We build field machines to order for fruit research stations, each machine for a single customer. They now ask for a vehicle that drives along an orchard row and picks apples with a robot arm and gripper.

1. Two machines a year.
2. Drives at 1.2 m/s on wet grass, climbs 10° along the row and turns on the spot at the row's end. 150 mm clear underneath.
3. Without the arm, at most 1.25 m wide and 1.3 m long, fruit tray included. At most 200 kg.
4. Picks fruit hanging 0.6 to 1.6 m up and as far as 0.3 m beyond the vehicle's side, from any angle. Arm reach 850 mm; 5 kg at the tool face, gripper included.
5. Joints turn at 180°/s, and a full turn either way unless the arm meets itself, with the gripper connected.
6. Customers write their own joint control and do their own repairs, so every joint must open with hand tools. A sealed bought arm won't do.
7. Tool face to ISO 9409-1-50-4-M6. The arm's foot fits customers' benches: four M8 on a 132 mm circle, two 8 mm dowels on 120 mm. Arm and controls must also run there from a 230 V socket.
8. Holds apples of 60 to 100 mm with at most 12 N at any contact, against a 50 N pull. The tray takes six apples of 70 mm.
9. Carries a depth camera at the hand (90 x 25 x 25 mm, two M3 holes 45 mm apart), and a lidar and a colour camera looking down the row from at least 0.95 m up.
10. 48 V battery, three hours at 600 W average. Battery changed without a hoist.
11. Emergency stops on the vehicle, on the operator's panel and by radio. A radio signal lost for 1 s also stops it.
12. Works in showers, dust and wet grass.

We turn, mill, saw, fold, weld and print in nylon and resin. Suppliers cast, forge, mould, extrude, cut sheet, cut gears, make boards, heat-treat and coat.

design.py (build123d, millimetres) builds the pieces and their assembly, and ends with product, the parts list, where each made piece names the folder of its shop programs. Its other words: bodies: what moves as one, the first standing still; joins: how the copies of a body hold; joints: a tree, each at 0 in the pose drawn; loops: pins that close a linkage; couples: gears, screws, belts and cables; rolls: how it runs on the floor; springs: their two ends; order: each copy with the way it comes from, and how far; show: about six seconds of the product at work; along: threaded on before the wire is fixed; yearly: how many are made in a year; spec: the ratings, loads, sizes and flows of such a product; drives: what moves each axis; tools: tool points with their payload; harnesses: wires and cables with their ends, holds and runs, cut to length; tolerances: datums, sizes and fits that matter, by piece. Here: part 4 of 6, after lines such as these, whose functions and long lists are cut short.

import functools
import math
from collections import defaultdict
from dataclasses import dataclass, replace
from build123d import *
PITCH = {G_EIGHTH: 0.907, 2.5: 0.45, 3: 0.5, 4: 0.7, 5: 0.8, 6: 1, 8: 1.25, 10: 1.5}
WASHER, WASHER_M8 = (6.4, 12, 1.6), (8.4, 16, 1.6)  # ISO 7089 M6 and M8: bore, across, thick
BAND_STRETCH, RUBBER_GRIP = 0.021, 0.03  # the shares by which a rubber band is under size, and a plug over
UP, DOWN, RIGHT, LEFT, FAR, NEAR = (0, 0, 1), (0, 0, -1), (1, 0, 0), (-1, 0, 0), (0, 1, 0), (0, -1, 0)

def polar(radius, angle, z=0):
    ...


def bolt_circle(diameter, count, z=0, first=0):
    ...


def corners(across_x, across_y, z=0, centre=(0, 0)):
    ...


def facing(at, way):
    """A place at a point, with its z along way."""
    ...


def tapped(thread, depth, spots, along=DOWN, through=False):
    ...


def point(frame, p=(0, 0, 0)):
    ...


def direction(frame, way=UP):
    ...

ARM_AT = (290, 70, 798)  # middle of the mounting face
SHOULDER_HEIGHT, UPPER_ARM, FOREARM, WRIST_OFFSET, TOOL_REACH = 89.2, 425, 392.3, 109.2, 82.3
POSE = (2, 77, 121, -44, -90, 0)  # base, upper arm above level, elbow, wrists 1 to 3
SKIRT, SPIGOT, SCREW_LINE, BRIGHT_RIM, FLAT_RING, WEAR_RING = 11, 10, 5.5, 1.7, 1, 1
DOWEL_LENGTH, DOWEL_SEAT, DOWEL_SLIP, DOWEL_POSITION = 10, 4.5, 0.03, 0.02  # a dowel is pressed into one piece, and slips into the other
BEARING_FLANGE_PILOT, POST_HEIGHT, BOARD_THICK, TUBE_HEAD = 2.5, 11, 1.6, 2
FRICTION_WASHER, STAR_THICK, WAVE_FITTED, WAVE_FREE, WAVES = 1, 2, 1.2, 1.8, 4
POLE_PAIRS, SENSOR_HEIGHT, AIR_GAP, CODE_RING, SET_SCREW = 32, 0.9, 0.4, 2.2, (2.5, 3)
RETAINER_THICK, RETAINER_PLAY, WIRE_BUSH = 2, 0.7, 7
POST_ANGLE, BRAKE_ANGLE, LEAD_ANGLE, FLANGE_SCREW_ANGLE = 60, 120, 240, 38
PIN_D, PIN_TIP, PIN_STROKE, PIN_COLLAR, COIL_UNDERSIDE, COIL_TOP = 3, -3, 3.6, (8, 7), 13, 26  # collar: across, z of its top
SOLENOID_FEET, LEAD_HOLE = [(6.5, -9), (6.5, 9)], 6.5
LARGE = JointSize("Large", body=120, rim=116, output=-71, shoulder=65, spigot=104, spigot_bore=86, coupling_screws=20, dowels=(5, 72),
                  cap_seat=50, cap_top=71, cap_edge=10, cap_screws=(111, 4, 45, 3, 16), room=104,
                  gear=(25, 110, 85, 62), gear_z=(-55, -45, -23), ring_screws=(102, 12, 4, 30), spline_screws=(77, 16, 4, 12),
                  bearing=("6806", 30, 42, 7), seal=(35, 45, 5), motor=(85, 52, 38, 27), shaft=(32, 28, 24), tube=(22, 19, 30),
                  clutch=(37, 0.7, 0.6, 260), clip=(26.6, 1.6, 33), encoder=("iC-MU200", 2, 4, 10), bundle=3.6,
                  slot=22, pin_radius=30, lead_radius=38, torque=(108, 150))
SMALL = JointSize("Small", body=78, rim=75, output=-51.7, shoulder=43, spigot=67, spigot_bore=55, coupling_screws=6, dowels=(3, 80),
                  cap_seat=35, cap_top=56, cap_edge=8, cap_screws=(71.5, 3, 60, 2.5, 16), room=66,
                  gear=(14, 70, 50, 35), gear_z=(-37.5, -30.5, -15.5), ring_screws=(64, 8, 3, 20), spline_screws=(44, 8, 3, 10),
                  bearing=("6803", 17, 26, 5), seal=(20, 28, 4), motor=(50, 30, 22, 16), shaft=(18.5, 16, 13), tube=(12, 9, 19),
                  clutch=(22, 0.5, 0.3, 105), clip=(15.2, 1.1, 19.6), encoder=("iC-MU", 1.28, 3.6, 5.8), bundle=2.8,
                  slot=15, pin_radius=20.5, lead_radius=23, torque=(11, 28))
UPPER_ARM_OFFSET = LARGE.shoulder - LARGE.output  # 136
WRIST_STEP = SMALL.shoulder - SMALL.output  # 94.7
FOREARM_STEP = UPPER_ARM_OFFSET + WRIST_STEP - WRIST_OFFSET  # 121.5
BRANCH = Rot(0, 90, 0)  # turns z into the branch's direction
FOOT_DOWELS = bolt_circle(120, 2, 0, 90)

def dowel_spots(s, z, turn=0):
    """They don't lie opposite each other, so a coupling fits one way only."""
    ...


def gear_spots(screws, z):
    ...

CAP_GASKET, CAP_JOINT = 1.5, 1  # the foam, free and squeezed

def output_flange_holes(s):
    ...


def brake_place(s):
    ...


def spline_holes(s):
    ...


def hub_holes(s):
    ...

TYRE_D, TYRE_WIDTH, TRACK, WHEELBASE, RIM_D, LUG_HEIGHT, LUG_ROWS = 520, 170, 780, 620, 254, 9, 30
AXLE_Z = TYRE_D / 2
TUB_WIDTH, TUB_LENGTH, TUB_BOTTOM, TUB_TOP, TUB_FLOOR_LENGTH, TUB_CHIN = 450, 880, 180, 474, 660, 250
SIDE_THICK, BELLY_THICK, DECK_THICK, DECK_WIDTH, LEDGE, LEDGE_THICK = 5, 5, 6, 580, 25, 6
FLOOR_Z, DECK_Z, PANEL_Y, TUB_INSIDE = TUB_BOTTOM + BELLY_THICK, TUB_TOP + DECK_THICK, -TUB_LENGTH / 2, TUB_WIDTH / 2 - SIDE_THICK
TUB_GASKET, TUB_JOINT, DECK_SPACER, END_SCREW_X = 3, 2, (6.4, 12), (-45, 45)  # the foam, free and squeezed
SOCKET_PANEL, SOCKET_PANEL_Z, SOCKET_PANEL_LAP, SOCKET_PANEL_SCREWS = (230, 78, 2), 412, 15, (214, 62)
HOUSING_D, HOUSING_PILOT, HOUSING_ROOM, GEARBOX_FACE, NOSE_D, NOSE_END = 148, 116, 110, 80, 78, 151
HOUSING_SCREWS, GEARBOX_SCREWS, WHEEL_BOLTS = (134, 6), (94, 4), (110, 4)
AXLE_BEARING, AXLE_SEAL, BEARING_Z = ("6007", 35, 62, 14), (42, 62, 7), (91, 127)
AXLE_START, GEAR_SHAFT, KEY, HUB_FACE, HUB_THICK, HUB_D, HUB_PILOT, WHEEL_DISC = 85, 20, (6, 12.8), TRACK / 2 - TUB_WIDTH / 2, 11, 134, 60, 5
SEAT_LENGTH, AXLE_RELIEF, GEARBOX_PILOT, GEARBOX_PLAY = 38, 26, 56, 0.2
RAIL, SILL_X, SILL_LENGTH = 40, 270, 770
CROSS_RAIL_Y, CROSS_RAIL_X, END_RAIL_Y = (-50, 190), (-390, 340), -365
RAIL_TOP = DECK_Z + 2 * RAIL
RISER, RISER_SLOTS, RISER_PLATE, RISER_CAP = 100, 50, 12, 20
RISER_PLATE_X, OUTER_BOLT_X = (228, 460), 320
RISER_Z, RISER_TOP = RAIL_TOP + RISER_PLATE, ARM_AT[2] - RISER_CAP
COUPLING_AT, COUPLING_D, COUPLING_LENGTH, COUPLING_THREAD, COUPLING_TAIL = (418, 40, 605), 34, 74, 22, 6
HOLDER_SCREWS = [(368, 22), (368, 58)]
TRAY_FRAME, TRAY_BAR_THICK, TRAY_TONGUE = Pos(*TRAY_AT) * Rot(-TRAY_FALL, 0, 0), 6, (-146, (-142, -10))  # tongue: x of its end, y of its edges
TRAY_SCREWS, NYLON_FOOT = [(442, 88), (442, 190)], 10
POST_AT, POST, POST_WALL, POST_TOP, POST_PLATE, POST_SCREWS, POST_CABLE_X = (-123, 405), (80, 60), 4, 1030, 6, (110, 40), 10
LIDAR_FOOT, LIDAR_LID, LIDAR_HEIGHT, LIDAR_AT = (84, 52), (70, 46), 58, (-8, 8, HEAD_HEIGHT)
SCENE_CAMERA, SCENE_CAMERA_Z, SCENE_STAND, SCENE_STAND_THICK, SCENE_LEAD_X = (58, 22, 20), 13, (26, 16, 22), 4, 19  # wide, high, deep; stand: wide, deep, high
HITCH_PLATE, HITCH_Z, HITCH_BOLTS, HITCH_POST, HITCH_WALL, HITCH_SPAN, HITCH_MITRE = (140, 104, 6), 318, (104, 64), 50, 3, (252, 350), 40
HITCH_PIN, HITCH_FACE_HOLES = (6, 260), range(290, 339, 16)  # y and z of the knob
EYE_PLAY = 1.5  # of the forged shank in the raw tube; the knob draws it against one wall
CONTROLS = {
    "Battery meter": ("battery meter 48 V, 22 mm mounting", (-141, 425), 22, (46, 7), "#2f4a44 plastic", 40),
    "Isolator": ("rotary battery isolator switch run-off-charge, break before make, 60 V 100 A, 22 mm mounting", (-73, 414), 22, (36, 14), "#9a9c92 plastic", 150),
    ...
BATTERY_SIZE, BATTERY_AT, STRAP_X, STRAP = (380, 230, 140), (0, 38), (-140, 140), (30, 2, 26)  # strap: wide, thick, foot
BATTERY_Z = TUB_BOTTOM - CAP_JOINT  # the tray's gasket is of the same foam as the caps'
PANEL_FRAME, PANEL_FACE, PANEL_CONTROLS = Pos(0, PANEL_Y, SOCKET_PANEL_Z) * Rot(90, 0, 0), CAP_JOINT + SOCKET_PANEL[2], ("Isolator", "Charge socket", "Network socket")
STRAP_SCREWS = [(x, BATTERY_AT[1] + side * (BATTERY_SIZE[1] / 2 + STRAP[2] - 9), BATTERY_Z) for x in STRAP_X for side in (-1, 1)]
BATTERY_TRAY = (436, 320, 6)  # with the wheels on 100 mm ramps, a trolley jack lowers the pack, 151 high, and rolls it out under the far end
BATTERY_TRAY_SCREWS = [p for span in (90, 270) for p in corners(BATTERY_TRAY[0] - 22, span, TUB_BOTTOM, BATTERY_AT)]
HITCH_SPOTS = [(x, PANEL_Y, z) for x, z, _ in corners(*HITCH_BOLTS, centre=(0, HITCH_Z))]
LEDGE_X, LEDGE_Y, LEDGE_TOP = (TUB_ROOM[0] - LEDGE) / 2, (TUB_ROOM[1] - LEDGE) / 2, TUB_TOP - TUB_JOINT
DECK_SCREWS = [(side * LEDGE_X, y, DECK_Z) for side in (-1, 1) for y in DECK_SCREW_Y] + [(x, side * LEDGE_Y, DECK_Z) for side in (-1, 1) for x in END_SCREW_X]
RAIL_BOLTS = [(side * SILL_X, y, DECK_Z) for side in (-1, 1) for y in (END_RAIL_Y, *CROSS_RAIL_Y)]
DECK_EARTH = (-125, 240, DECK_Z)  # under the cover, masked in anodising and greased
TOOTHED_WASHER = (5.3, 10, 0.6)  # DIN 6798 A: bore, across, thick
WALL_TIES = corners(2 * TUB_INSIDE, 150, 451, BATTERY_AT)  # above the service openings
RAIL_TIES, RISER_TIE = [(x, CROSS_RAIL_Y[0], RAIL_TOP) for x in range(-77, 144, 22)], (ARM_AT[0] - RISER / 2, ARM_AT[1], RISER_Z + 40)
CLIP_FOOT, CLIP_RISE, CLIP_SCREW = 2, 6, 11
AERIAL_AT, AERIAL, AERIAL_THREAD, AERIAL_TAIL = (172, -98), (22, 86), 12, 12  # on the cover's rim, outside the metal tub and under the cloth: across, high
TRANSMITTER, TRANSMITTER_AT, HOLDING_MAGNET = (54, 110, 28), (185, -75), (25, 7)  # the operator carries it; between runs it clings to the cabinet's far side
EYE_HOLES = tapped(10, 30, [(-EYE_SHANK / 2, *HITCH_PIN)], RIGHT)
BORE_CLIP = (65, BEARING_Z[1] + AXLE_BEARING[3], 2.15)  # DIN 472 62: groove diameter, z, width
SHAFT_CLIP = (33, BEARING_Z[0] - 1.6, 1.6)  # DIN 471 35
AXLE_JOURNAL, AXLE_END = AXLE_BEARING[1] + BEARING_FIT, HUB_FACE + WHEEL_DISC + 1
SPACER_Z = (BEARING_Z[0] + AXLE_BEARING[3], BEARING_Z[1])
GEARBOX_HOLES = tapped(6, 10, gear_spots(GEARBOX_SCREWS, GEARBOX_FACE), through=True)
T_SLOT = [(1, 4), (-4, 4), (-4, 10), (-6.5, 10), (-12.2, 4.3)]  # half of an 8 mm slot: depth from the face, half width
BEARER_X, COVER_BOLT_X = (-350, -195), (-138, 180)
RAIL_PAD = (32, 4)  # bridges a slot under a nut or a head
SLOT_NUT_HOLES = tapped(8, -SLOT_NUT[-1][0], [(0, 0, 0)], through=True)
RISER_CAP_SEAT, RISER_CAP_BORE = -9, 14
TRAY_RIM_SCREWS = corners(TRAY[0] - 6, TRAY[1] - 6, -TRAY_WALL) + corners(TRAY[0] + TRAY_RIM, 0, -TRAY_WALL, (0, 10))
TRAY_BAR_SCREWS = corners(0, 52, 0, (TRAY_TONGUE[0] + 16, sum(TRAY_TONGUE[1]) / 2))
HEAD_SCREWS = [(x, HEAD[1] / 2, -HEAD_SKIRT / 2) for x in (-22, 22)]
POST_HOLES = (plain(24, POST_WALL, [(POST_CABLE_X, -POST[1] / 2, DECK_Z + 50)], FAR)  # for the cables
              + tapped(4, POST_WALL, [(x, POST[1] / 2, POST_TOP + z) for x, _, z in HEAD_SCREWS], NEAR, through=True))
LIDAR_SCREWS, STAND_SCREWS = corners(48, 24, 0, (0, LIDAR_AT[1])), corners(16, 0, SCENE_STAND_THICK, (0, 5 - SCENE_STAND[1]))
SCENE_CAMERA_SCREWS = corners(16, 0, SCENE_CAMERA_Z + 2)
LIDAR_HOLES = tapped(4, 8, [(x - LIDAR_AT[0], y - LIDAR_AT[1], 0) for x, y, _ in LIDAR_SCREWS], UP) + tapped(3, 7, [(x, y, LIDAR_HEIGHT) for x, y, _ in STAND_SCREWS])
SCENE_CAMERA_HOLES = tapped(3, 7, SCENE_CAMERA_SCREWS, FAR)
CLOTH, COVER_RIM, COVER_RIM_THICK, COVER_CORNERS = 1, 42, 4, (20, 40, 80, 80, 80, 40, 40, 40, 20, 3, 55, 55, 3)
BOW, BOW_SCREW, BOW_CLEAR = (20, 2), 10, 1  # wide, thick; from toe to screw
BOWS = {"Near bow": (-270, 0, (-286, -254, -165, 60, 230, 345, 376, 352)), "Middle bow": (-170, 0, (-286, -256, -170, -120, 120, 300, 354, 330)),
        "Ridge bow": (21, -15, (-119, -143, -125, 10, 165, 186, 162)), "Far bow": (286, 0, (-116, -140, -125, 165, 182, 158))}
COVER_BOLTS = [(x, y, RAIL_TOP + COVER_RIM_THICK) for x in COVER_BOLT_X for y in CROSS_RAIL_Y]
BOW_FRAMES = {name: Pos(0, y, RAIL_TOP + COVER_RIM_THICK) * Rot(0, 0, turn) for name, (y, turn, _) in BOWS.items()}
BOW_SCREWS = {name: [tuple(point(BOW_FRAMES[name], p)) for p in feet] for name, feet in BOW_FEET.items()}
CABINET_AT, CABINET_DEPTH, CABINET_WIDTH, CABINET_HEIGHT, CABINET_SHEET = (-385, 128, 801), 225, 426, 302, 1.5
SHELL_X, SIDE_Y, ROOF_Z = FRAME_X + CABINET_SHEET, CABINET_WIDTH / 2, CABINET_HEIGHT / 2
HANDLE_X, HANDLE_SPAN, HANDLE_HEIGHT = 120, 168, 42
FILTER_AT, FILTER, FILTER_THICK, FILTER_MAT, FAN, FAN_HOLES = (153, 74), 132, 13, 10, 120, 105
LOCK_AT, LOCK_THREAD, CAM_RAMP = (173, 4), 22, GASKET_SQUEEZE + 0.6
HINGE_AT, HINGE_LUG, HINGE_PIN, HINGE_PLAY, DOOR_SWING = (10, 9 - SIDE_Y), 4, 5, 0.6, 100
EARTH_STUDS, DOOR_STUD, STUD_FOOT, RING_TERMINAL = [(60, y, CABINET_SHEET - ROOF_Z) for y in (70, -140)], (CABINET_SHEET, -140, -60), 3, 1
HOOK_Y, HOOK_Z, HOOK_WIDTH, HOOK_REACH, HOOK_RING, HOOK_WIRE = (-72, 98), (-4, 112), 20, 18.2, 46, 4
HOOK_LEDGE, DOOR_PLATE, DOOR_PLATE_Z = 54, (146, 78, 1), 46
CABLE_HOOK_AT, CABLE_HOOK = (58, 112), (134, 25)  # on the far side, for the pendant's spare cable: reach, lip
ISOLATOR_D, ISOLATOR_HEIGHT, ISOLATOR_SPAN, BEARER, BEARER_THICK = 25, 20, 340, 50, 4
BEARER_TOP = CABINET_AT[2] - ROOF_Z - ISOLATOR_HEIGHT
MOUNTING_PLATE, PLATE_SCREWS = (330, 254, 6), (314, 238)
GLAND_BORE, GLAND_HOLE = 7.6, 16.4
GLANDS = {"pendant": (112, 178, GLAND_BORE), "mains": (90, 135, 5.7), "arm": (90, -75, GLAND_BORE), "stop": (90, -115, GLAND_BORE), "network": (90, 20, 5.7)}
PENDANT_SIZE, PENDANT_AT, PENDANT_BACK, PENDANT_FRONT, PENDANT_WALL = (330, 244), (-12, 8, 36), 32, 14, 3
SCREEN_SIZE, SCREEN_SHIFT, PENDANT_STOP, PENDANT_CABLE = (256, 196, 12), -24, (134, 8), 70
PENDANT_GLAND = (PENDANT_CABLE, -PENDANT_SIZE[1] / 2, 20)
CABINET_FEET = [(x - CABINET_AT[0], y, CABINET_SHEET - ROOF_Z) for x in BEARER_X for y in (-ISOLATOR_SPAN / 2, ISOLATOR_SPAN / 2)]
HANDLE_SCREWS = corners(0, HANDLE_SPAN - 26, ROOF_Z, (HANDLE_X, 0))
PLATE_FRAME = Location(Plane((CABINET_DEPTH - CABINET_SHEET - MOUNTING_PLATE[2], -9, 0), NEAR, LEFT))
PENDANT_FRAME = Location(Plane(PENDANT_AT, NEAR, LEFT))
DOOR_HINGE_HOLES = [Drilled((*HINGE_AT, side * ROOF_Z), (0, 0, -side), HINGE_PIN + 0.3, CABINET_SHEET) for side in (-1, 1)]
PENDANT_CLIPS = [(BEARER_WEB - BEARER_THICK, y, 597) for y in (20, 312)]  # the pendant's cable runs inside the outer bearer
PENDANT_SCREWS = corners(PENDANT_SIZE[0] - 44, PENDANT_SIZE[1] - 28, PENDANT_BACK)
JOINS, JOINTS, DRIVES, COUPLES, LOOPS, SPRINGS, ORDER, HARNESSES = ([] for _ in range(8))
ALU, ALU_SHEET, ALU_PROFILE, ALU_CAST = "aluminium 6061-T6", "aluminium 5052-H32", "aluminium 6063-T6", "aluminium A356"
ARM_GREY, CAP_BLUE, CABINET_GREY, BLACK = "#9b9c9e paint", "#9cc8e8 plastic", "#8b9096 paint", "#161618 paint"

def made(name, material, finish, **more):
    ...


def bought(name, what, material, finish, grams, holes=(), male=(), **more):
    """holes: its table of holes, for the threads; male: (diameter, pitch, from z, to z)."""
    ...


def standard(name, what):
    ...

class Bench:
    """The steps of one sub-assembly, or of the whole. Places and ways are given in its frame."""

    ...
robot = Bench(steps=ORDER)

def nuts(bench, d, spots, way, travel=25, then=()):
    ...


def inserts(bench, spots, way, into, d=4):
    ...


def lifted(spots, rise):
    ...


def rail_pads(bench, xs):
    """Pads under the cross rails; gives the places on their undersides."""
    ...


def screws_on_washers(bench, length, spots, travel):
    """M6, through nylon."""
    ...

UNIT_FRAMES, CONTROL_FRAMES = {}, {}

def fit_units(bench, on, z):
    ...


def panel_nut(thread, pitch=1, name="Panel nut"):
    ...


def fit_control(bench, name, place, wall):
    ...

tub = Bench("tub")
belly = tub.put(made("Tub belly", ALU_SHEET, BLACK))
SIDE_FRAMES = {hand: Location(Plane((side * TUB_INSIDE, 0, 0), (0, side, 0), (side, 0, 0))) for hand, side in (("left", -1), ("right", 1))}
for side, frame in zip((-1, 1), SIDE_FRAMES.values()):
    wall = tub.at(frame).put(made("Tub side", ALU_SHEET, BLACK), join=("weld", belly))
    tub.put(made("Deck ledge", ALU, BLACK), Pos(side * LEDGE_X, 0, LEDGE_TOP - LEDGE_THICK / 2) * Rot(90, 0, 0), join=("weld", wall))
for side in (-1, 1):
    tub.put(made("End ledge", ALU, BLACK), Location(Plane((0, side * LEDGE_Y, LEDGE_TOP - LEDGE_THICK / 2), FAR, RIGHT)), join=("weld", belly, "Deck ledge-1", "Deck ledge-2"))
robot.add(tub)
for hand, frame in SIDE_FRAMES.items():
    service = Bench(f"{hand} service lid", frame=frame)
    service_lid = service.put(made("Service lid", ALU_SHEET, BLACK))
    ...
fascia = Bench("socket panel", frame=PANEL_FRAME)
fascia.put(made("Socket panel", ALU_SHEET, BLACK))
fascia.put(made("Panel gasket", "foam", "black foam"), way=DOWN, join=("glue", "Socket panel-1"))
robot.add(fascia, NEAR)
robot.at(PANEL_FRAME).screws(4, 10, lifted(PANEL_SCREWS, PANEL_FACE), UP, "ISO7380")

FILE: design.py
hitch, HITCH_Y = Bench("hitch"), PANEL_Y - HITCH_PLATE[2] - HITCH_POST / 2
hitch.put(made("Hitch plate", "mild steel S235", BLACK), Pos(0, PANEL_Y, HITCH_Z) * Rot(90, 0, 0))
hitch.put(made("Hitch post", "mild steel S235", BLACK), Pos(0, HITCH_Y, 0), NEAR, join=("weld", "Hitch plate-1"))
robot.add(hitch, NEAR)
robot.screws(8, 25, [(x, y - HITCH_PLATE[2], z) for x, y, z in HITCH_SPOTS], NEAR, "ISO4017")
nuts(robot, 8, [(x, y + BELLY_THICK, z) for x, y, z in HITCH_SPOTS], FAR)
robot.put(bought("Towing eye", "forged towing eye, cranked, with square shank", "steel", "zinc steel", 1100, EYE_HOLES), Pos(-EYE_PLAY / 2, HITCH_Y, 0), DOWN, 70)
robot.each(bought("Hitch knob", "wing knob screw M10 x 25", "PA6", "white plastic", 45, male=(10, PITCH[10], 0, -25)), [(-HITCH_POST / 2, HITCH_Y + HITCH_PIN[0], HITCH_PIN[1])], LEFT, 80)
for control, (_, (x, z), *_) in CONTROLS.items():
    proud, wall = (PANEL_FACE, SOCKET_PANEL[2]) if control in PANEL_CONTROLS else (0, BELLY_THICK)
    fit_control(robot, control, Pos(x, PANEL_Y - proud, z) * Rot(90, 0, 0), wall)
robot.at(CONTROL_FRAMES["Service socket-1"] * Rot(0, 0, -10)).put(bought("Dust cap", "tethered dust cap for a 16 mm socket", "rubber EPDM", "#1e9be0 rubber", 3), join=("press", "Service socket-1"))

# Wheel drives
WHEELS = {f"{end} {hand} wheel": Location(Plane((side * TUB_WIDTH / 2, y, AXLE_Z), (0, side, 0), (side, 0, 0)))
          for end, y in (("near", -WHEELBASE / 2), ("far", WHEELBASE / 2)) for hand, side in (("left", -1), ("right", 1))}
GEARMOTOR = "brushless servo motor 48 V 400 W with 40:1 planetary gear, 46 N m rated and 120 N m peak, encoder and holding brake"
ATV_WHEEL = "tubeless wheel 21 x 7-10 on a 4 x 110 aluminium rim"


def build_wheel_drive(wheel, frame):
    unit = Bench(f"{wheel} axle unit", "base", frame)
    housing = unit.put(made("Axle housing", ALU, BLACK))
    axle = unit.copy(made("Axle", "alloy steel 42CrMo4", "zinc steel"), body=wheel)
    rings = [unit.bearing(AXLE_BEARING, 155, Pos(0, 0, BEARING_Z[0]), UP, axle, wheel, 70)]
    unit.put(made("Outer spacer", ALU, "aluminium"))
    unit.put(made("Inner spacer", ALU, "aluminium"), body=wheel)
    rings.append(unit.bearing(AXLE_BEARING, 155, Pos(0, 0, BEARING_Z[1]), UP, axle, wheel))
    JOINS.extend([ring, housing, "press"] for ring in rings)
    unit.put(bought("Bore circlip", "circlip DIN 472 62 x 2", "spring steel", "blackened steel", 11, flexible=True), Pos(0, 0, BORE_CLIP[1]), join=("snap", housing))
    unit.put(bought("Axle seal", "shaft seal NBR {} x {} x {}".format(*AXLE_SEAL), "rubber NBR", "black rubber", 18), Pos(0, 0, NOSE_END - AXLE_SEAL[2]), join=("press", housing))
    unit.step([axle], UP, 80)
    unit.put(bought("Shaft circlip", "circlip DIN 471 35 x 1.5", "spring steel", "blackened steel", 4, flexible=True), Pos(0, 0, SHAFT_CLIP[1] + 0.1), DOWN, 110, wheel, ("snap", axle))
    motor = unit.copy(bought("Gearmotor", GEARMOTOR, "steel", "#2b2d31 paint", 4700, GEARBOX_HOLES))
    shaft = unit.copy(bought("Gearmotor shaft", GEARMOTOR, "steel", "steel", 180), body=wheel)
    unit.step([motor, shaft], DOWN, 130)
    unit.screws(6, 20, gear_spots(GEARBOX_SCREWS, GEARBOX_FACE + 10), travel=110)
    unit.put(bought("Hub plug", f"sealing plug EPDM for a {AXLE_RELIEF} mm bore", "rubber EPDM", "black rubber", 5), Pos(0, 0, AXLE_END), body=wheel, join=("press", axle))
    corner = robot.at(frame)
    corner.add(unit, UP, 170)
    corner.screws(6, 16, bolt_circle(*HOUSING_SCREWS, -SIDE_THICK), DOWN, travel=200, then=[(0, 320, 0)])
    rim = corner.copy(bought("Wheel rim", ATV_WHEEL, "aluminium", "aluminium", 1900), Pos(0, 0, HUB_FACE), wheel)
    tyre = corner.copy(bought("Tyre", ATV_WHEEL, "rubber NR", "#4a4745 rubber", 4900), Pos(0, 0, HUB_FACE), wheel)
    corner.step([rim, tyre], UP, 120)
    corner.screws(10, 16, bolt_circle(*WHEEL_BOLTS, HUB_FACE + WHEEL_DISC), UP, "ISO4017", wheel, 110)
    JOINTS.append({"name": wheel, "type": "hinge", "on": "base", "moves": wheel, "at": point(frame, (0, 0, sum(SPACER_Z) / 2)), "axis": LEFT})
    DRIVES.append({"joint": wheel, "by": [motor, shaft], "rated": 46, "peak": 120, "speed": 300, "brake": True})
    return [wheel, tyre]


ROLLING = [build_wheel_drive(wheel, frame) for wheel, frame in WHEELS.items()]

fit_units(robot, "floor", FLOOR_Z)
TIE_MOUNT = bought("Tie mount", "self-adhesive cable tie mount 20 x 20", "PA6", "white plastic", 1)
for k, spot in enumerate(WALL_TIES):
    way = (RIGHT, LEFT)[k // 2]
    robot.put(TIE_MOUNT, Location(Plane(spot, UP, way)), way, 40, join=("glue", f"Tub side-{k // 2 + 1}"), then=[(0, 0, 200)])

BATTERY_FRAME, pack = Pos(*BATTERY_AT, BATTERY_Z), Bench("battery pack")
pack.put(made("Battery tray", ALU, BLACK))
for side, way in ((-1, LEFT), (1, RIGHT)):
    pack.put(made("Battery stop", ALU, BLACK), BATTERY_FRAME * Location(Plane((side * (BATTERY_SIZE[0] + 1) / 2, 0, 0), (0, side, 0), way)), join=("weld", "Battery tray-1"))
pack.put(made("Tray gasket", "foam", "black foam"), join=("glue", "Battery tray-1"))
pack.put(bought("Battery", "LiFePO4 battery 48 V 42 Ah with cell management, protection, thermistor, 80 A fuse and two-pole socket", "ABS", "#30343a plastic", 20000), BATTERY_FRAME)
STRAP_SPOTS = [(x, BATTERY_AT[1], BATTERY_Z) for x in STRAP_X]
for k, spot in enumerate(STRAP_SPOTS, 1):
    padded = Bench(f"battery strap {k}", frame=facing(spot, UP))
    hoop = padded.put(made("Battery strap", "steel DC01", "zinc steel"))
    padded.put(made("Battery pad", "foam", "black foam"), Pos(0, 0, BATTERY_SIZE[2]), DOWN, 160, join=("glue", hoop))
    pack.add(padded, travel=200)
pack.screws(5, 8, lifted(STRAP_SCREWS, STRAP[1]), travel=200)
robot.add(pack, DOWN, 155, then=[(0, 750, 0)])
robot.screws(5, 12, lifted(BATTERY_TRAY_SCREWS, -CAP_JOINT - BATTERY_TRAY[2]), DOWN)

# Deck with its frame, riser and post
deck = Bench("deck")
deck.put(made("Deck", ALU, "aluminium"))
fit_units(deck, "deck", DECK_Z)
deck.put(made("Hatch edging", "PA12", "black plastic"), travel=150, join=("glue", "Deck-1"))
deck.each(bought("Toothed washer", "toothed lock washer DIN 6798 A 5.3", "stainless steel 304", "stainless steel", 0.3), [DECK_EARTH], travel=150)
deck.screws(5, 8, lifted([DECK_EARTH], TOOTHED_WASHER[2] + RING_TERMINAL), travel=150)
for side in (-1, 1):
    deck.put(made("Sill", ALU_PROFILE, "aluminium"), Location(Plane((side * SILL_X, 0, DECK_Z + RAIL / 2), LEFT, FAR)), travel=150)

on_rails = lambda xs, z: [(x, y, z) for x in xs for y in CROSS_RAIL_Y]
across = lambda y: Location(Plane((0, y, RAIL_TOP - RAIL / 2), FAR, RIGHT))
rack = Bench("rack")
rack.put(made("Cover rim", ALU, BLACK))
for name in BOWS:
    rack.put(made(name, ALU_SHEET, "aluminium"), BOW_FRAMES[name], travel=300)
    rack.screws(4, 12, lifted(BOW_SCREWS[name], -COVER_RIM_THICK), DOWN)
    nuts(rack, 4, lifted(BOW_SCREWS[name], BOW[1]), UP, 8, [(0, 25, 0), (0, 0, 300)])
for y in CROSS_RAIL_Y:
    rack.put(made("Cross rail", ALU_PROFILE, "aluminium"), across(y), DOWN)
rack.screws(8, 60, COVER_BOLTS, travel=350)
nuts(rack, 8, rail_pads(rack, COVER_BOLT_X), DOWN)
for x in BEARER_X:
    rack.put(made("Cabinet bearer", ALU_SHEET, BLACK), Pos(x, 0, 0), travel=300)
rack.screws(8, 60, rail_pads(rack, BEARER_X), DOWN)
nuts(rack, 8, on_rails(BEARER_X, RAIL_TOP + BEARER_THICK), UP, 15, [(-40, 0, 0), (0, 0, 300)])
rack.each(TIE_MOUNT, RAIL_TIES, travel=300, join=("glue", "Cross rail-1"))
CABLE_CLIP = bought("Cable clip", f"screw-on latching clamp for {GLAND_BORE} mm cable, releasable", "PA6", "black plastic", 2)
CLIP_FRAMES = [Pos(BEARER_X[0], 0, 0) * Location(Plane(spot, DOWN, LEFT)) for spot in PENDANT_CLIPS]
for frame in CLIP_FRAMES:
    rack.at(frame).put(CABLE_CLIP)
    rack.at(frame).screws(4, 12, [(CLIP_SCREW, 0, CLIP_FOOT)], travel=70)
    nuts(rack.at(frame), 4, [(CLIP_SCREW, 0, -BEARER_THICK)], DOWN)
AERIAL_FRAME = Pos(*AERIAL_AT, RAIL_TOP + COVER_RIM_THICK)
rack.put(bought("Aerial", "stub aerial 868 MHz, bulkhead mounting M12 x 1.25, with SMA socket", "PA6", "black plastic", 25, male=(AERIAL_THREAD, 1.25, 0, -AERIAL_TAIL)), AERIAL_FRAME)
rack.each(panel_nut(AERIAL_THREAD, 1.25), [(*AERIAL_AT, RAIL_TOP)], DOWN)
deck.add(rack, travel=120)
deck.put(made("End rail", ALU_PROFILE, "aluminium"), across(END_RAIL_Y), NEAR, 150)

riser = Bench("riser")
riser.put(made("Riser plate", ALU, "aluminium"))
riser.put(made("Riser", ALU_PROFILE, "aluminium"), Pos(*ARM_AT[:2]))
riser.screws(8, 30, corners(RISER_SLOTS, RISER_SLOTS, RAIL_TOP, ARM_AT), DOWN)
riser.put(TIE_MOUNT, Location(Plane(RISER_TIE, FAR, LEFT)), LEFT, join=("glue", "Riser-1"))
riser.put(made("Coupling holder", "PA12", "black plastic"), way=RIGHT, travel=250)
riser.put(made("Tray foot", "PA12", "black plastic"), travel=250)
screws_on_washers(riser, 20, [(x, y, RISER_Z + NYLON_FOOT) for x, y in HOLDER_SCREWS + TRAY_SCREWS], 250)
inserts(riser.at(TRAY_FRAME), TRAY_BAR_SCREWS, UP, "Tray foot-1", 6)
top = riser.at(Pos(*ARM_AT))
top.put(made("Riser cap", ALU, "aluminium"))
top.screws(8, 30, corners(RISER_SLOTS, RISER_SLOTS, RISER_CAP_SEAT))
top.each(standard("Dowel 8x16", "ISO2338 8x16"), lifted(FOOT_DOWELS, -9), join=("press", "Riser cap-1"))
for spot in on_rails([OUTER_BOLT_X], RAIL_TOP + T_SLOT[1][0]):  # nothing stands under the rails where they pass the tyres
    deck.put(bought("Slot nut", "slot nut M8 for an 8 mm slot", "steel", "zinc steel", 12, SLOT_NUT_HOLES), Pos(*spot), RIGHT)
deck.add(riser, travel=300)
deck.each("Rail pad", on_rails([-SILL_X], RAIL_TOP), travel=150)
deck.screws(8, 100, on_rails([-SILL_X], RAIL_TOP + RAIL_PAD[1]) + corners(2 * SILL_X, 0, RAIL_TOP + COVER_RIM_THICK, (0, END_RAIL_Y)), travel=350)
deck.screws(8, 110, on_rails([SILL_X], RISER_Z), travel=350)
nuts(deck, 8, lifted(RAIL_BOLTS, -DECK_THICK), DOWN)
deck.each(standard("Washer M8", "ISO7089 M8"), on_rails([OUTER_BOLT_X], RISER_Z), travel=350)
deck.screws(8, 25, on_rails([OUTER_BOLT_X], RISER_Z + WASHER_M8[2]), travel=350)
deck.put(bought("Arm coupling", "sealed cable coupling, four poles and screen, 60 V 20 A", "PA6", "white plastic", 70, male=(COUPLING_THREAD, 1, 14, -COUPLING_TAIL)), Pos(*COUPLING_AT), travel=210)
deck.each(panel_nut(COUPLING_THREAD), [COUPLING_AT], DOWN, 150)
tray = Bench("fruit tray", frame=TRAY_FRAME)
tray.put(made("Tray bar", ALU, "#403c44 paint"))
tray.put(made("Fruit tray", "PA12", "#737a7e plastic"), way=DOWN)
tray.screws(4, 8, TRAY_RIM_SCREWS, DOWN)
deck.at(TRAY_FRAME).add(tray, travel=120)
deck.at(TRAY_FRAME).screws(6, 16, lifted(TRAY_BAR_SCREWS, TRAY_BAR_THICK))

post = Bench("sensor post", frame=Pos(*POST_AT))
post.put(made("Sensor post", ALU_PROFILE, BLACK))
post.put(made("Post plate", ALU, BLACK), Pos(0, 0, DECK_Z), DOWN, join=("weld", "Sensor post-1"))
post.each(bought("Post grommet", "open grommet for a 24 mm hole", "rubber EPDM", "black rubber", 2), [POST_HOLES[0].at], NEAR, join=("press", "Sensor post-1"))
head = Bench("sensor head", frame=Pos(*POST_AT, POST_TOP))
LIDAR_FRAME = head.frame * Pos(*LIDAR_AT)
head.put(made("Sensor mount", "PA12", "#33353a plastic"))
head.put(bought("Lidar", "solid-state lidar with built-in tilt sensor, 48 V 8 W over its network cable", "aluminium", "#d9dadc paint", 420, LIDAR_HOLES), Pos(*LIDAR_AT))
head.screws(4, 16, LIDAR_SCREWS, DOWN)
lookout = head.at(Pos(*LIDAR_AT) * Pos(0, 0, LIDAR_HEIGHT))
lookout.put(made("Scene camera stand", "PA12", "black plastic"))
lookout.screws(3, 10, STAND_SCREWS)
lookout.put(bought("Scene camera", "sealed colour camera 58 x 22 x 20, USB 5 V 1.5 W, with lead", "aluminium", "#e6e7e9 paint", 45, SCENE_CAMERA_HOLES), way=FAR)
lookout.screws(3, 10, [(x, -SCENE_STAND_THICK, z) for x, _, z in SCENE_CAMERA_SCREWS], NEAR)
deck.add(post, travel=400)
deck.screws(6, 12, corners(*POST_SCREWS, DECK_Z + POST_PLATE, POST_AT))
deck.add(head)
deck.at(head.frame).screws(4, 10, HEAD_SCREWS, FAR, "ISO7380")
robot.put(made("Deck gasket", "foam", "black foam"), join=("glue", "Deck ledge-1", "Deck ledge-2", "End ledge-1", "End ledge-2"))
robot.each(bought("Deck spacer", "spacer washer {} x {} x {}".format(*DECK_SPACER, TUB_JOINT), "stainless steel 304", "stainless steel", 1.3), lifted(DECK_SCREWS, LEDGE_TOP - DECK_Z))
robot.add(deck, travel=100)
robot.screws(6, 16, DECK_SCREWS, travel=25)

# Cabinet, seam welded
CABINET_FRAME = Pos(*CABINET_AT)
cabinet = Bench("cabinet", frame=CABINET_FRAME)
shell = cabinet.put(made("Cabinet shell", "steel DC01", CABINET_GREY))
for y, way in ((CABINET_SHEET - SIDE_Y, NEAR), (SIDE_Y, FAR)):
    cabinet.put(made("Cabinet side", "steel DC01", CABINET_GREY), Pos(0, y, 0) * Rot(90, 0, 0), way, join=("weld", shell))
cabinet.put(made("Cable hook", "steel DC01", CABINET_GREY), Pos(CABLE_HOOK_AT[0], SIDE_Y, CABLE_HOOK_AT[1]), FAR, join=("weld", "Cabinet side-2"))
EARTH_STUD = bought("Earth stud", "earthing weld stud M6 x 14, masked in coating", "steel", "copper", 5, male=(6, 1, STUD_FOOT, 14))
cabinet.each(EARTH_STUD, EARTH_STUDS, join=("weld", shell), then=[(-150, 0, 0)])
nuts(cabinet, 6, lifted(EARTH_STUDS, STUD_FOOT + RING_TERMINAL), UP, then=[(-150, 0, 0)])
front = Bench("door frame", frame=CABINET_FRAME)
frame_plate = front.put(made("Door frame", "steel DC01", CABINET_GREY), join=("weld", shell, "Cabinet side-1", "Cabinet side-2"))
for turn in (0, 180):
    front.put(made("Door lip", "steel DC01", CABINET_GREY), Rot(turn, 0, 0), LEFT, join=("weld", frame_plate))
for z in (CABINET_SHEET + HINGE_PLAY - ROOF_Z, ROOF_Z - CABINET_SHEET - HINGE_LUG):
    front.put(made("Hinge lug", "mild steel S235", CABINET_GREY), Pos(*HINGE_AT, z), LEFT, join=("weld", frame_plate))
cabinet.add(front, LEFT)
cabinet.put(made("Cabinet handle", "PA12", "black plastic"), Pos(HANDLE_X, 0, ROOF_Z))
screws_on_washers(cabinet, 25, lifted(HANDLE_SCREWS, 14), 60)
nuts(cabinet, 6, lifted(HANDLE_SCREWS, -CABINET_SHEET), DOWN)
GLAND_THREAD, GLAND_NUT = (16, 1.5, 0, -8), panel_nut(16, 1.5, "Gland nut")
EMC_GLAND = bought("EMC gland", f"cable gland M16 x 1.5 for {GLAND_BORE} mm screened cable, with contact spring and toothed seat", "brass", "nickel", 24, male=GLAND_THREAD)
plain_gland = lambda bore: bought(f"Cable gland {bore} mm", f"cable gland M16 x 1.5 for {bore} mm cable", "PA6", "black plastic", 8, male=GLAND_THREAD)
GLAND_COPIES = {name: cabinet.put(EMC_GLAND if name == "arm" else plain_gland(bore), facing((x, y, -ROOF_Z), DOWN), DOWN) for name, (x, y, bore) in GLANDS.items()}
cabinet.each(GLAND_NUT, [(x, y, CABINET_SHEET - ROOF_Z) for x, y, _ in GLANDS.values()])
for side, way in ((-1, NEAR), (1, FAR)):
    vent = cabinet.at(Location(Plane((FILTER_AT[0], side * SIDE_Y, FILTER_AT[1]), RIGHT, way)))
    grille = Bench(f"{'near' if side < 0 else 'far'} filter", frame=vent.frame * Rot(0, 0, 90 + 90 * side))  # both hoods open downward
    inserts(grille, corners(FAN_HOLES, FAN_HOLES), DOWN, grille.put(made("Filter cover", "PA12", "#2c2d30 plastic")))
    grille.put(made("Filter mat", "foam", "#3a3a3c foam"), way=DOWN)
    vent.add(grille)
    by_the_door = [(0, 40 * side, 0), (-250, 0, 0)]
    if side < 0:
        FAN_FRAME = vent.frame * Pos(0, 0, -CABINET_SHEET - 25)
        vent.put(bought("Fan", "fan 120 x 25, 12 V 3 W", "PBT-GF30", "black plastic", 140), Pos(0, 0, -CABINET_SHEET - 25), DOWN, then=by_the_door)
    vent.screws(4, 35 if side < 0 else 8, corners(FAN_HOLES, FAN_HOLES, -CABINET_SHEET - 25 * (side < 0)), DOWN, travel=90, then=by_the_door)
MOUNT_SPOTS = [p for x in BEARER_X for p in corners(0, ISOLATOR_SPAN, BEARER_TOP, (x, CABINET_AT[1]))]
robot.each(bought("Rubber mount", "rubber mount 25 x 20, stud M6 x 18 and M6 socket", "rubber NR", "black rubber", 25, tapped(6, 10, [(0, 0, ISOLATOR_HEIGHT)]), (6, 1, 0, -18)), MOUNT_SPOTS)
nuts(robot, 6, lifted(MOUNT_SPOTS, -BEARER_THICK), DOWN, 17, [(-40, 0, 0), (0, 0, 300)])
robot.add(cabinet, travel=30, then=[(-60, 0, 0), (0, 0, 490)])  # the far filter's hood has to pass the sensor head
inside = robot.at(CABINET_FRAME)
for side in (-1, 1):
    inside.screws(6, 10, [p for p in CABINET_FEET if p[1] * side > 0], travel=50, then=[(0, -40 * side, 0), (-250, 0, 0)])
plate = Bench("mounting plate", frame=CABINET_FRAME * PLATE_FRAME)
plate.put(made("Mounting plate", ALU, "aluminium"))
fit_units(plate, "cabinet", 0)
inside.add(plate, LEFT, 330)
inside.at(PLATE_FRAME).screws(5, 8, corners(*PLATE_SCREWS, -MOUNTING_PLATE[2] - CABINET_SHEET), DOWN, "ISO7380", travel=12, then=[(0, 400, 0)])

door, LOCK_FRAME = Bench("door", "door", CABINET_FRAME), Location(Plane((0, *LOCK_AT), FAR, LEFT))
leaf = door.put(made("Cabinet door", "steel DC01", CABINET_GREY))
for y in HOOK_Y:  # spot welded, and masked in coating
    hook = door.put(made("Pendant hook", "stainless steel 304", "stainless steel"), Pos(0, y, 0), LEFT, join=("weld", leaf))
    door.put(made("Hook ring", "stainless steel 304", "stainless steel"), facing((-CABINET_SHEET - 2, y, HOOK_Z[1] - 34), LEFT), LEFT, join=("weld", hook))
door.each(EARTH_STUD, [DOOR_STUD], RIGHT, join=("weld", leaf))
nuts(door, 6, [Vector(DOOR_STUD) + Vector(RIGHT) * (STUD_FOOT + RING_TERMINAL)], RIGHT)
door.put(made("Door plate", ALU_SHEET, "aluminium"), Location(Plane((0, sum(HOOK_Y) / 2, DOOR_PLATE_Z), NEAR, LEFT)), UP, 150, join=("glue", leaf))
door.put(made("Door gasket", "foam", "black foam"), way=RIGHT, join=("glue", leaf))
QUARTER_TURN = "quarter-turn cam lock with spring detent, 22 mm mounting"
lock = door.copy(bought("Door lock", QUARTER_TURN, "zinc", "black plastic", 35, male=(LOCK_THREAD, 1, 0, -18)), LOCK_FRAME)
latch = door.copy(bought("Door latch", QUARTER_TURN, "zinc", "black plastic", 25), LOCK_FRAME, "door latch")
door.step([lock, latch], LEFT)
door.each(panel_nut(LOCK_THREAD), [(CABINET_SHEET, *LOCK_AT)], RIGHT)
door.put(bought("Latch cam", QUARTER_TURN, "steel", "zinc steel", 20), LOCK_FRAME, RIGHT, body="door latch")
inside.add(door, NEAR, 15, then=[(-120, 0, 0)])
for k, h in enumerate(DOOR_HINGE_HOLES, 1):
    way = tuple(-Vector(h.along))
    inside.each(bought("Hinge pin", "grooved pin with round head ISO 8746 5 x 8", "steel", "zinc steel", 2), lifted([h.at], 0.3 * way[2]), way, 15, join=("press", f"Hinge lug-{k}"), then=[(-60, 0, 0)])
JOINTS.extend([{"name": "door", "type": "hinge", "on": "base", "moves": "door", "at": point(CABINET_FRAME, HINGE_AT), "axis": UP, "range": [0, DOOR_SWING], "after": {"door latch": 90}, "holds_by": "hand"},
               {"name": "door latch", "type": "hinge", "on": "door", "moves": "door latch", "at": point(CABINET_FRAME * LOCK_FRAME), "axis": LEFT, "range": [0, 90], "holds_by": [lock, latch]}])

pendant, PENDANT_FACE = Bench("pendant", "door", CABINET_FRAME * PENDANT_FRAME), PENDANT_BACK + PENDANT_FRONT
inserts(pendant, PENDANT_SCREWS, DOWN, pendant.put(made("Pendant front", "PA12", CAP_BLUE)))
pendant.put(bought("Touch screen", "touch screen module 12 inch, 12 V 10 W", "glass", "#20262e plastic", 750), Pos(SCREEN_SHIFT, 0, PENDANT_FACE - PENDANT_WALL), DOWN, join=("glue", "Pendant front-1"))
fit_control(pendant, "Stop button", Pos(*PENDANT_STOP, PENDANT_FACE), PENDANT_WALL)
pendant_back = Bench("pendant back", "door", pendant.frame)
pendant_back.put(made("Pendant back", "PA12", CAP_BLUE), join=("rests", "Pendant hook-1", "Pendant hook-2"))
PENDANT_GRIP = pendant_back.put(plain_gland(GLAND_BORE), Pos(*PENDANT_GLAND) * Rot(90, 0, 0), NEAR)
pendant_back.put(GLAND_NUT, Pos(*PENDANT_GLAND) * Pos(0, PENDANT_WALL, 0) * Rot(-90, 0, 0), FAR, 20, then=[(0, 0, 60)])
pendant.add(pendant_back, DOWN)
pendant.screws(4, 12, lifted(PENDANT_SCREWS, -6), DOWN)
robot.add(pendant, UP, 13, then=[(-100, 0, 0)])
radio = Bench("stop transmitter", frame=inside.frame * Location(Plane((TRANSMITTER_AT[0], SIDE_Y, TRANSMITTER_AT[1]), LEFT, FAR)))
transmitter = radio.put(bought("Stop transmitter", "hand-held radio emergency stop 868 MHz with its own cell", "ABS", "#e3c220 plastic", 140), Pos(0, 0, HOLDING_MAGNET[1]))
magnet = radio.put(bought("Holding magnet", "neodymium pot magnet {} x {}".format(*HOLDING_MAGNET), "steel", "nickel", 24), way=DOWN, join=("glue", transmitter))
JOINS.append([magnet, "Cabinet side-2", "magnet"])
inside.add(radio, FAR, 10, then=[(-260, 0, 0)])


# Arm
ARM_JOINTS = ("base joint", "shoulder", "elbow", "wrist 1", "wrist 2", "wrist 3")
ARM_LINKS = ("base", "shoulder link", "upper arm", "forearm", "wrist 1 link", "wrist 2 link", "tool")

ARM_SIZES = (LARGE, LARGE, LARGE, SMALL, SMALL, SMALL)
FOOT_FRAME = Pos(*ARM_AT)
J1 = FOOT_FRAME * Pos(0, 0, SHOULDER_HEIGHT) * Rot(0, 0, POSE[0] + 90)
J2 = J1 * Pos(UPPER_ARM_OFFSET, 0, 0) * BRANCH * Rot(0, 0, 270 - POSE[1])
J3 = J2 * Pos(UPPER_ARM, 0, 0) * Rot(0, 0, 180)
ELBOW_FRAME = J2 * Pos(UPPER_ARM, 0, -FOREARM_STEP) * Rot(0, 0, POSE[2])
J4 = ELBOW_FRAME * Pos(FOREARM, 0, 0) * Rot(0, 180, 0)
J5 = J4 * Rot(0, 0, POSE[3]) * Pos(0, 0, -WRIST_STEP) * Rot(0, -90, 0)
J6 = J5 * Rot(0, 0, POSE[4]) * Pos(0, 0, -WRIST_STEP) * Rot(0, -90, 0)
TOOL_FRAME = J6 * Rot(0, 0, POSE[5]) * Pos(0, 0, -TOOL_REACH) * Rot(180, 0, 0)
ARM_FRAMES = (J1, J2, J3, J4, J5, J6)
OUTPUT_TURNS = (-POSE[0] - 90, POSE[1] - 270, POSE[2] - 180, *POSE[3:])  # of each output flange in its housing
GEAR_RATIO = 101


def joint_bodies(k):
    """The links that carry a joint's housing and its output flange."""
    return (ARM_LINKS[k + 1], ARM_LINKS[k]) if k < 2 else (ARM_LINKS[k], ARM_LINKS[k + 1])


def of_joint(piece, k):
    return f"{ARM_SIZES[k].name} {piece}-{k % 3 + 1}"


def dowel(s):
    return standard(f"Dowel {s.dowels[0]}x{DOWEL_LENGTH}", f"ISO2338 {s.dowels[0]}x{DOWEL_LENGTH}")


def joint_module(k):
    name, s, frame, (case, driven) = ARM_JOINTS[k], ARM_SIZES[k], ARM_FRAMES[k], joint_bodies(k)
    size, large, rotor, pin_body, turn = s.name, s is LARGE, f"{name} rotor", f"{name} brake pin", Rot(0, 0, OUTPUT_TURNS[k])
    gear = f"strain wave gear SHF-{s.gear[0]}-100-2SH with crossed roller bearing"
    motor = "frameless servo motor 48 V, " + ("85 x 13, 1.4 N m at 9 A" if large else "50 x 08, 0.3 N m at 3 A") + ", 3100 rpm"
    solenoid = "pull solenoid 12 V 2 W with hardened collar pin and return spring"
    code = f"nonius magnet ring for {s.encoder[0]}, {POLE_PAIRS} and {POLE_PAIRS - 1} pole pairs, {s.code_ring} across, on a steel"

    spindle = Bench(f"{name} motor shaft", rotor, frame)
    shaft = spindle.put(made(f"{size} motor shaft", "alloy steel 42CrMo4", "steel"))
    magnets = spindle.put(bought(f"{size} rotor", motor, "steel", "nickel", 130 if large else 25), join=("glue", shaft))

    output = Bench(f"{name} output", driven, frame * turn)
    flange = output.put(made(f"{size} output flange", "aluminium 7075-T6", "aluminium"))
    output.put(made(f"{size} cable tube", ALU, "aluminium"), way=DOWN, travel=130, join=("glue", flange))
    output.each(dowel(s), dowel_spots(s, s.socket_floor + DOWEL_SEAT), DOWN, join=("press", flange))
    output.put(made(f"{size} wear ring", "PTFE", "grey plastic"), Pos(0, 0, s.mouth - WEAR_RING), travel=120)

    bench = Bench(f"{name} module", case, frame)
    housing = bench.put(made(f"{size} housing", ALU_CAST, ARM_GREY))
    bench.put(bought(f"{size} shaft seal", "shaft seal NBR {} x {} x {}".format(*s.seal), "rubber NBR", "black rubber", 6 if large else 3),
              Pos(0, 0, s.partition_top - s.seal[2]), travel=90, join=("press", housing))
    stator = bench.put(bought(f"{size} stator", motor, "copper", "copper", 290 if large else 65), Pos(0, 0, s.stator_z), travel=90, join=("glue", housing))
    bench.add(spindle, travel=130)
    rear = bench.bearing(s.bearing, 25 if large else 8, Pos(0, 0, s.rear_bearing), UP, shaft, rotor)
    rear_flange = bench.put(made(f"{size} bearing flange", ALU, "aluminium"), join=("press", rear))
    bench.screws(3, 12 if large else 10, bolt_circle(s.flange_circle, 3, s.flange_top, FLANGE_SCREW_ANGLE))
    bench.each(bought("Lead bush", "silicone sleeve for a 6.5 mm hole", "silicone", "black rubber", 0.1), [polar(s.lead_radius, LEAD_ANGLE, s.flange_top)], join=("press", rear_flange))

    flexspline = bench.copy(bought(f"{size} flexspline", gear, "steel", "steel", 590 if large else 225))
    spline = bench.copy(bought(f"{size} circular spline", gear, "steel", "steel", 580 if large else 185, spline_holes(s)), turn, driven)
    generator = bench.copy(bought(f"{size} wave generator", gear, "steel", "steel", 140 if large else 40), body=rotor)
    bench.step([flexspline, spline, generator], DOWN, 50)
    JOINS.append([generator, shaft, "press"])
    bench.screws(*s.ring_screws[2:], gear_spots(s.ring_screws, s.gear_z[1]), DOWN)
    front = bench.bearing(s.bearing, 25 if large else 8, Pos(0, 0, s.front_bearing), DOWN, shaft, rotor, 20, driven)
    bench.add(output, DOWN, 120)
    JOINS.append([front, flange, "press"])
    bench.at(turn, driven).screws(*s.spline_screws[2:], gear_spots(s.spline_screws, s.socket_floor), DOWN)

    washer = made(f"{size} friction washer", "phosphor bronze", "bronze")
    bench.put(washer, Pos(0, 0, s.flange_top), body=rotor)
    star = bench.put(made(f"{size} brake star", "spring steel", "blackened steel"), Pos(0, 0, s.star_z), body=f"{name} brake star")
    lining = bench.put(washer, Pos(0, 0, s.star_z + STAR_THICK), body=rotor)
    wave = f"wave spring washer {s.shaft[1] + 0.6} x {s.clutch[0]} x {s.clutch[2]}, free height {WAVE_FREE}, {s.clutch[3]} N at {WAVE_FITTED}"
    bench.put(bought(f"{size} wave spring", wave, "spring steel", "steel", 2 if large else 0.4, flexible=True), Pos(0, 0, s.wave_z + WAVE_FITTED / 2) * Rot(0, 0, 32), body=rotor)
    bench.put(bought(f"{size} clutch circlip", f"circlip DIN 471 {s.shaft[1]} x {s.clip[1] - 0.1:g}", "spring steel", "blackened steel", 3 if large else 0.7, flexible=True),
              Pos(0, 0, s.clip_z), body=rotor, join=("snap", shaft))
    bench.put(bought(f"{size} motor encoder ring", f"{code} disc, bore {s.shaft[1] - 1}", "steel", "black plastic", 12 if large else 6), body=rotor, join=("glue", shaft))
    brake = bench.at(brake_place(s))
    coil = brake.copy(bought("Brake solenoid", solenoid, "steel", "#2a5caa plastic", 12))
    pin = brake.copy(bought("Brake pin", solenoid, "steel", "steel", 1), body=pin_body)
    spring = brake.copy(bought("Brake spring", solenoid, "spring steel", "steel", 0.1), Pos(0, 0, PIN_COLLAR[1]))
    brake.step([coil, pin, spring])
    brake.screws(2.5, 6, [(x, y, 2) for x, y in SOLENOID_FEET])
    posts = bolt_circle(s.post_circle, 3, s.flange_top, POST_ANGLE)
    bench.each(bought("Board post", f"hexagon spacer M3 x {POST_HEIGHT}, male-female", "brass", "brass", 1.5, tapped(3, 7, [(0, 0, POST_HEIGHT)]), (3, 0.5, 0, -4)), posts)
    bench.put(made(f"{size} drive board", "FR4", "green plastic"), Pos(0, 0, s.board_z))
    # The output's ring is set on a feeler of the air gap, and comes off again for service; the drive stores the joint's zero.
    bench.put(bought(f"{size} joint encoder ring", f"{code} hub, bore {s.tube[0]}", "steel", "black plastic", 27 if large else 10, hub_holes(s)), body=driven)
    bench.each(standard("Set screw M{}x{}".format(*SET_SCREW), "ISO4026 M{}x{}".format(*SET_SCREW)), [hub_holes(s)[0].at], LEFT, 6, driven, then=[(0, 0, 60)])
    retainer = bench.put(made(f"{size} wire retainer", "PA12", "white plastic"), Pos(0, 0, s.board_top))
    bench.screws(3, 20 if large else 16, [(x, y, s.tube_end) for x, y, _ in posts])
    bench.put(bought(f"{size} wire bush", f"slit silicone grommet for a {WIRE_BUSH} mm hole, bore {s.bundle}", "silicone", "black rubber", 0.1), Pos(0, 0, s.retainer_top), join=("press", retainer))

    # The brake's pin is drawn as its live coil holds it up; without current the spring drops its collar between the star's arms.
    # When the 48 V fail, the turning motor feeds its own board, which brakes it and keeps the pin up to under 900 rpm.
    sign, axis = (1 if k < 2 else -1), {"at": point(frame), "axis": direction(frame)}
    JOINTS.extend([{"name": name, "type": "hinge", "on": ARM_LINKS[k], "moves": ARM_LINKS[k + 1], **axis, "range": ARM_RANGES[k]},
                   {"name": f"{name} motor", "type": "hinge", "on": case, "moves": rotor, **axis},
                   {"name": f"{name} clutch", "type": "hinge", "on": rotor, "moves": f"{name} brake star", **axis, "at": point(frame, (0, 0, s.star_z + STAR_THICK / 2)), "holds_by": [lining, star]},
                   {"name": f"{name} brake", "type": "slide", "on": case, "moves": pin_body, "at": point(brake.frame, (0, 0, COIL_UNDERSIDE)),
                    "axis": direction(frame, DOWN), "range": [0, PIN_STROKE], "holds_by": [coil, pin]}])
    COUPLES.append({"follows": f"{name} motor", "drive": name, "ratio": -sign * GEAR_RATIO, "between": [generator, spline], "unit": True})
    DRIVES.append({"joint": name, "by": [stator, magnets], "rated": s.torque[0], "peak": s.torque[1], "speed": 180, "brake": True})
    SPRINGS.append({"copy": spring, "from": [case, point(brake.frame, (0, 0, COIL_UNDERSIDE))], "to": [pin_body, point(brake.frame, (0, 0, PIN_COLLAR[1]))]})
    return bench


def close_coupling(k, on=robot):
    s, bench = ARM_SIZES[k], on.at(ARM_FRAMES[k] * Rot(0, 0, OUTPUT_TURNS[k]), joint_bodies(k)[1])
    bench.radial_screws(output_flange_holes(s)["skirt"])
    bench.put(flat_ring(s), Pos(0, 0, s.output), in_place="opened")  # a closed band that waits on the housing and is rolled into its seat


def flat_ring(s):
    return bought(f"{s.name} flat ring", f"flat sealing band EPDM with wiper lip, free bore {(s.rim - 2 * FLAT_RING) * (1 - BAND_STRETCH):.1f}", "rubber EPDM", "black rubber", 4 if s is LARGE else 2)


# Each joint turns 360 degrees either way from its zero, and the motion planner keeps the arm off itself and the vehicle.
# The elbow's drive does too, but wrist and shoulder meet at about 160 degrees either way from straight, which is its range here
ARM_RANGES = [[-360 - now, 360 - now] for now in (POSE[0], -POSE[1])] + [[-160 - POSE[2], 160 - POSE[2]]] + [[-360 - now, 360 - now] for now in POSE[3:]]


def fasten_forearm(bench, screw_holes, h):
    bench.radial_screws(screw_holes)
    bench.each(dowel(SMALL), [Vector(h.at) + Vector(h.along) * (DOWEL_LENGTH + 0.1)], tuple(-Vector(h.along)), join=("press", "Forearm tube-1"))
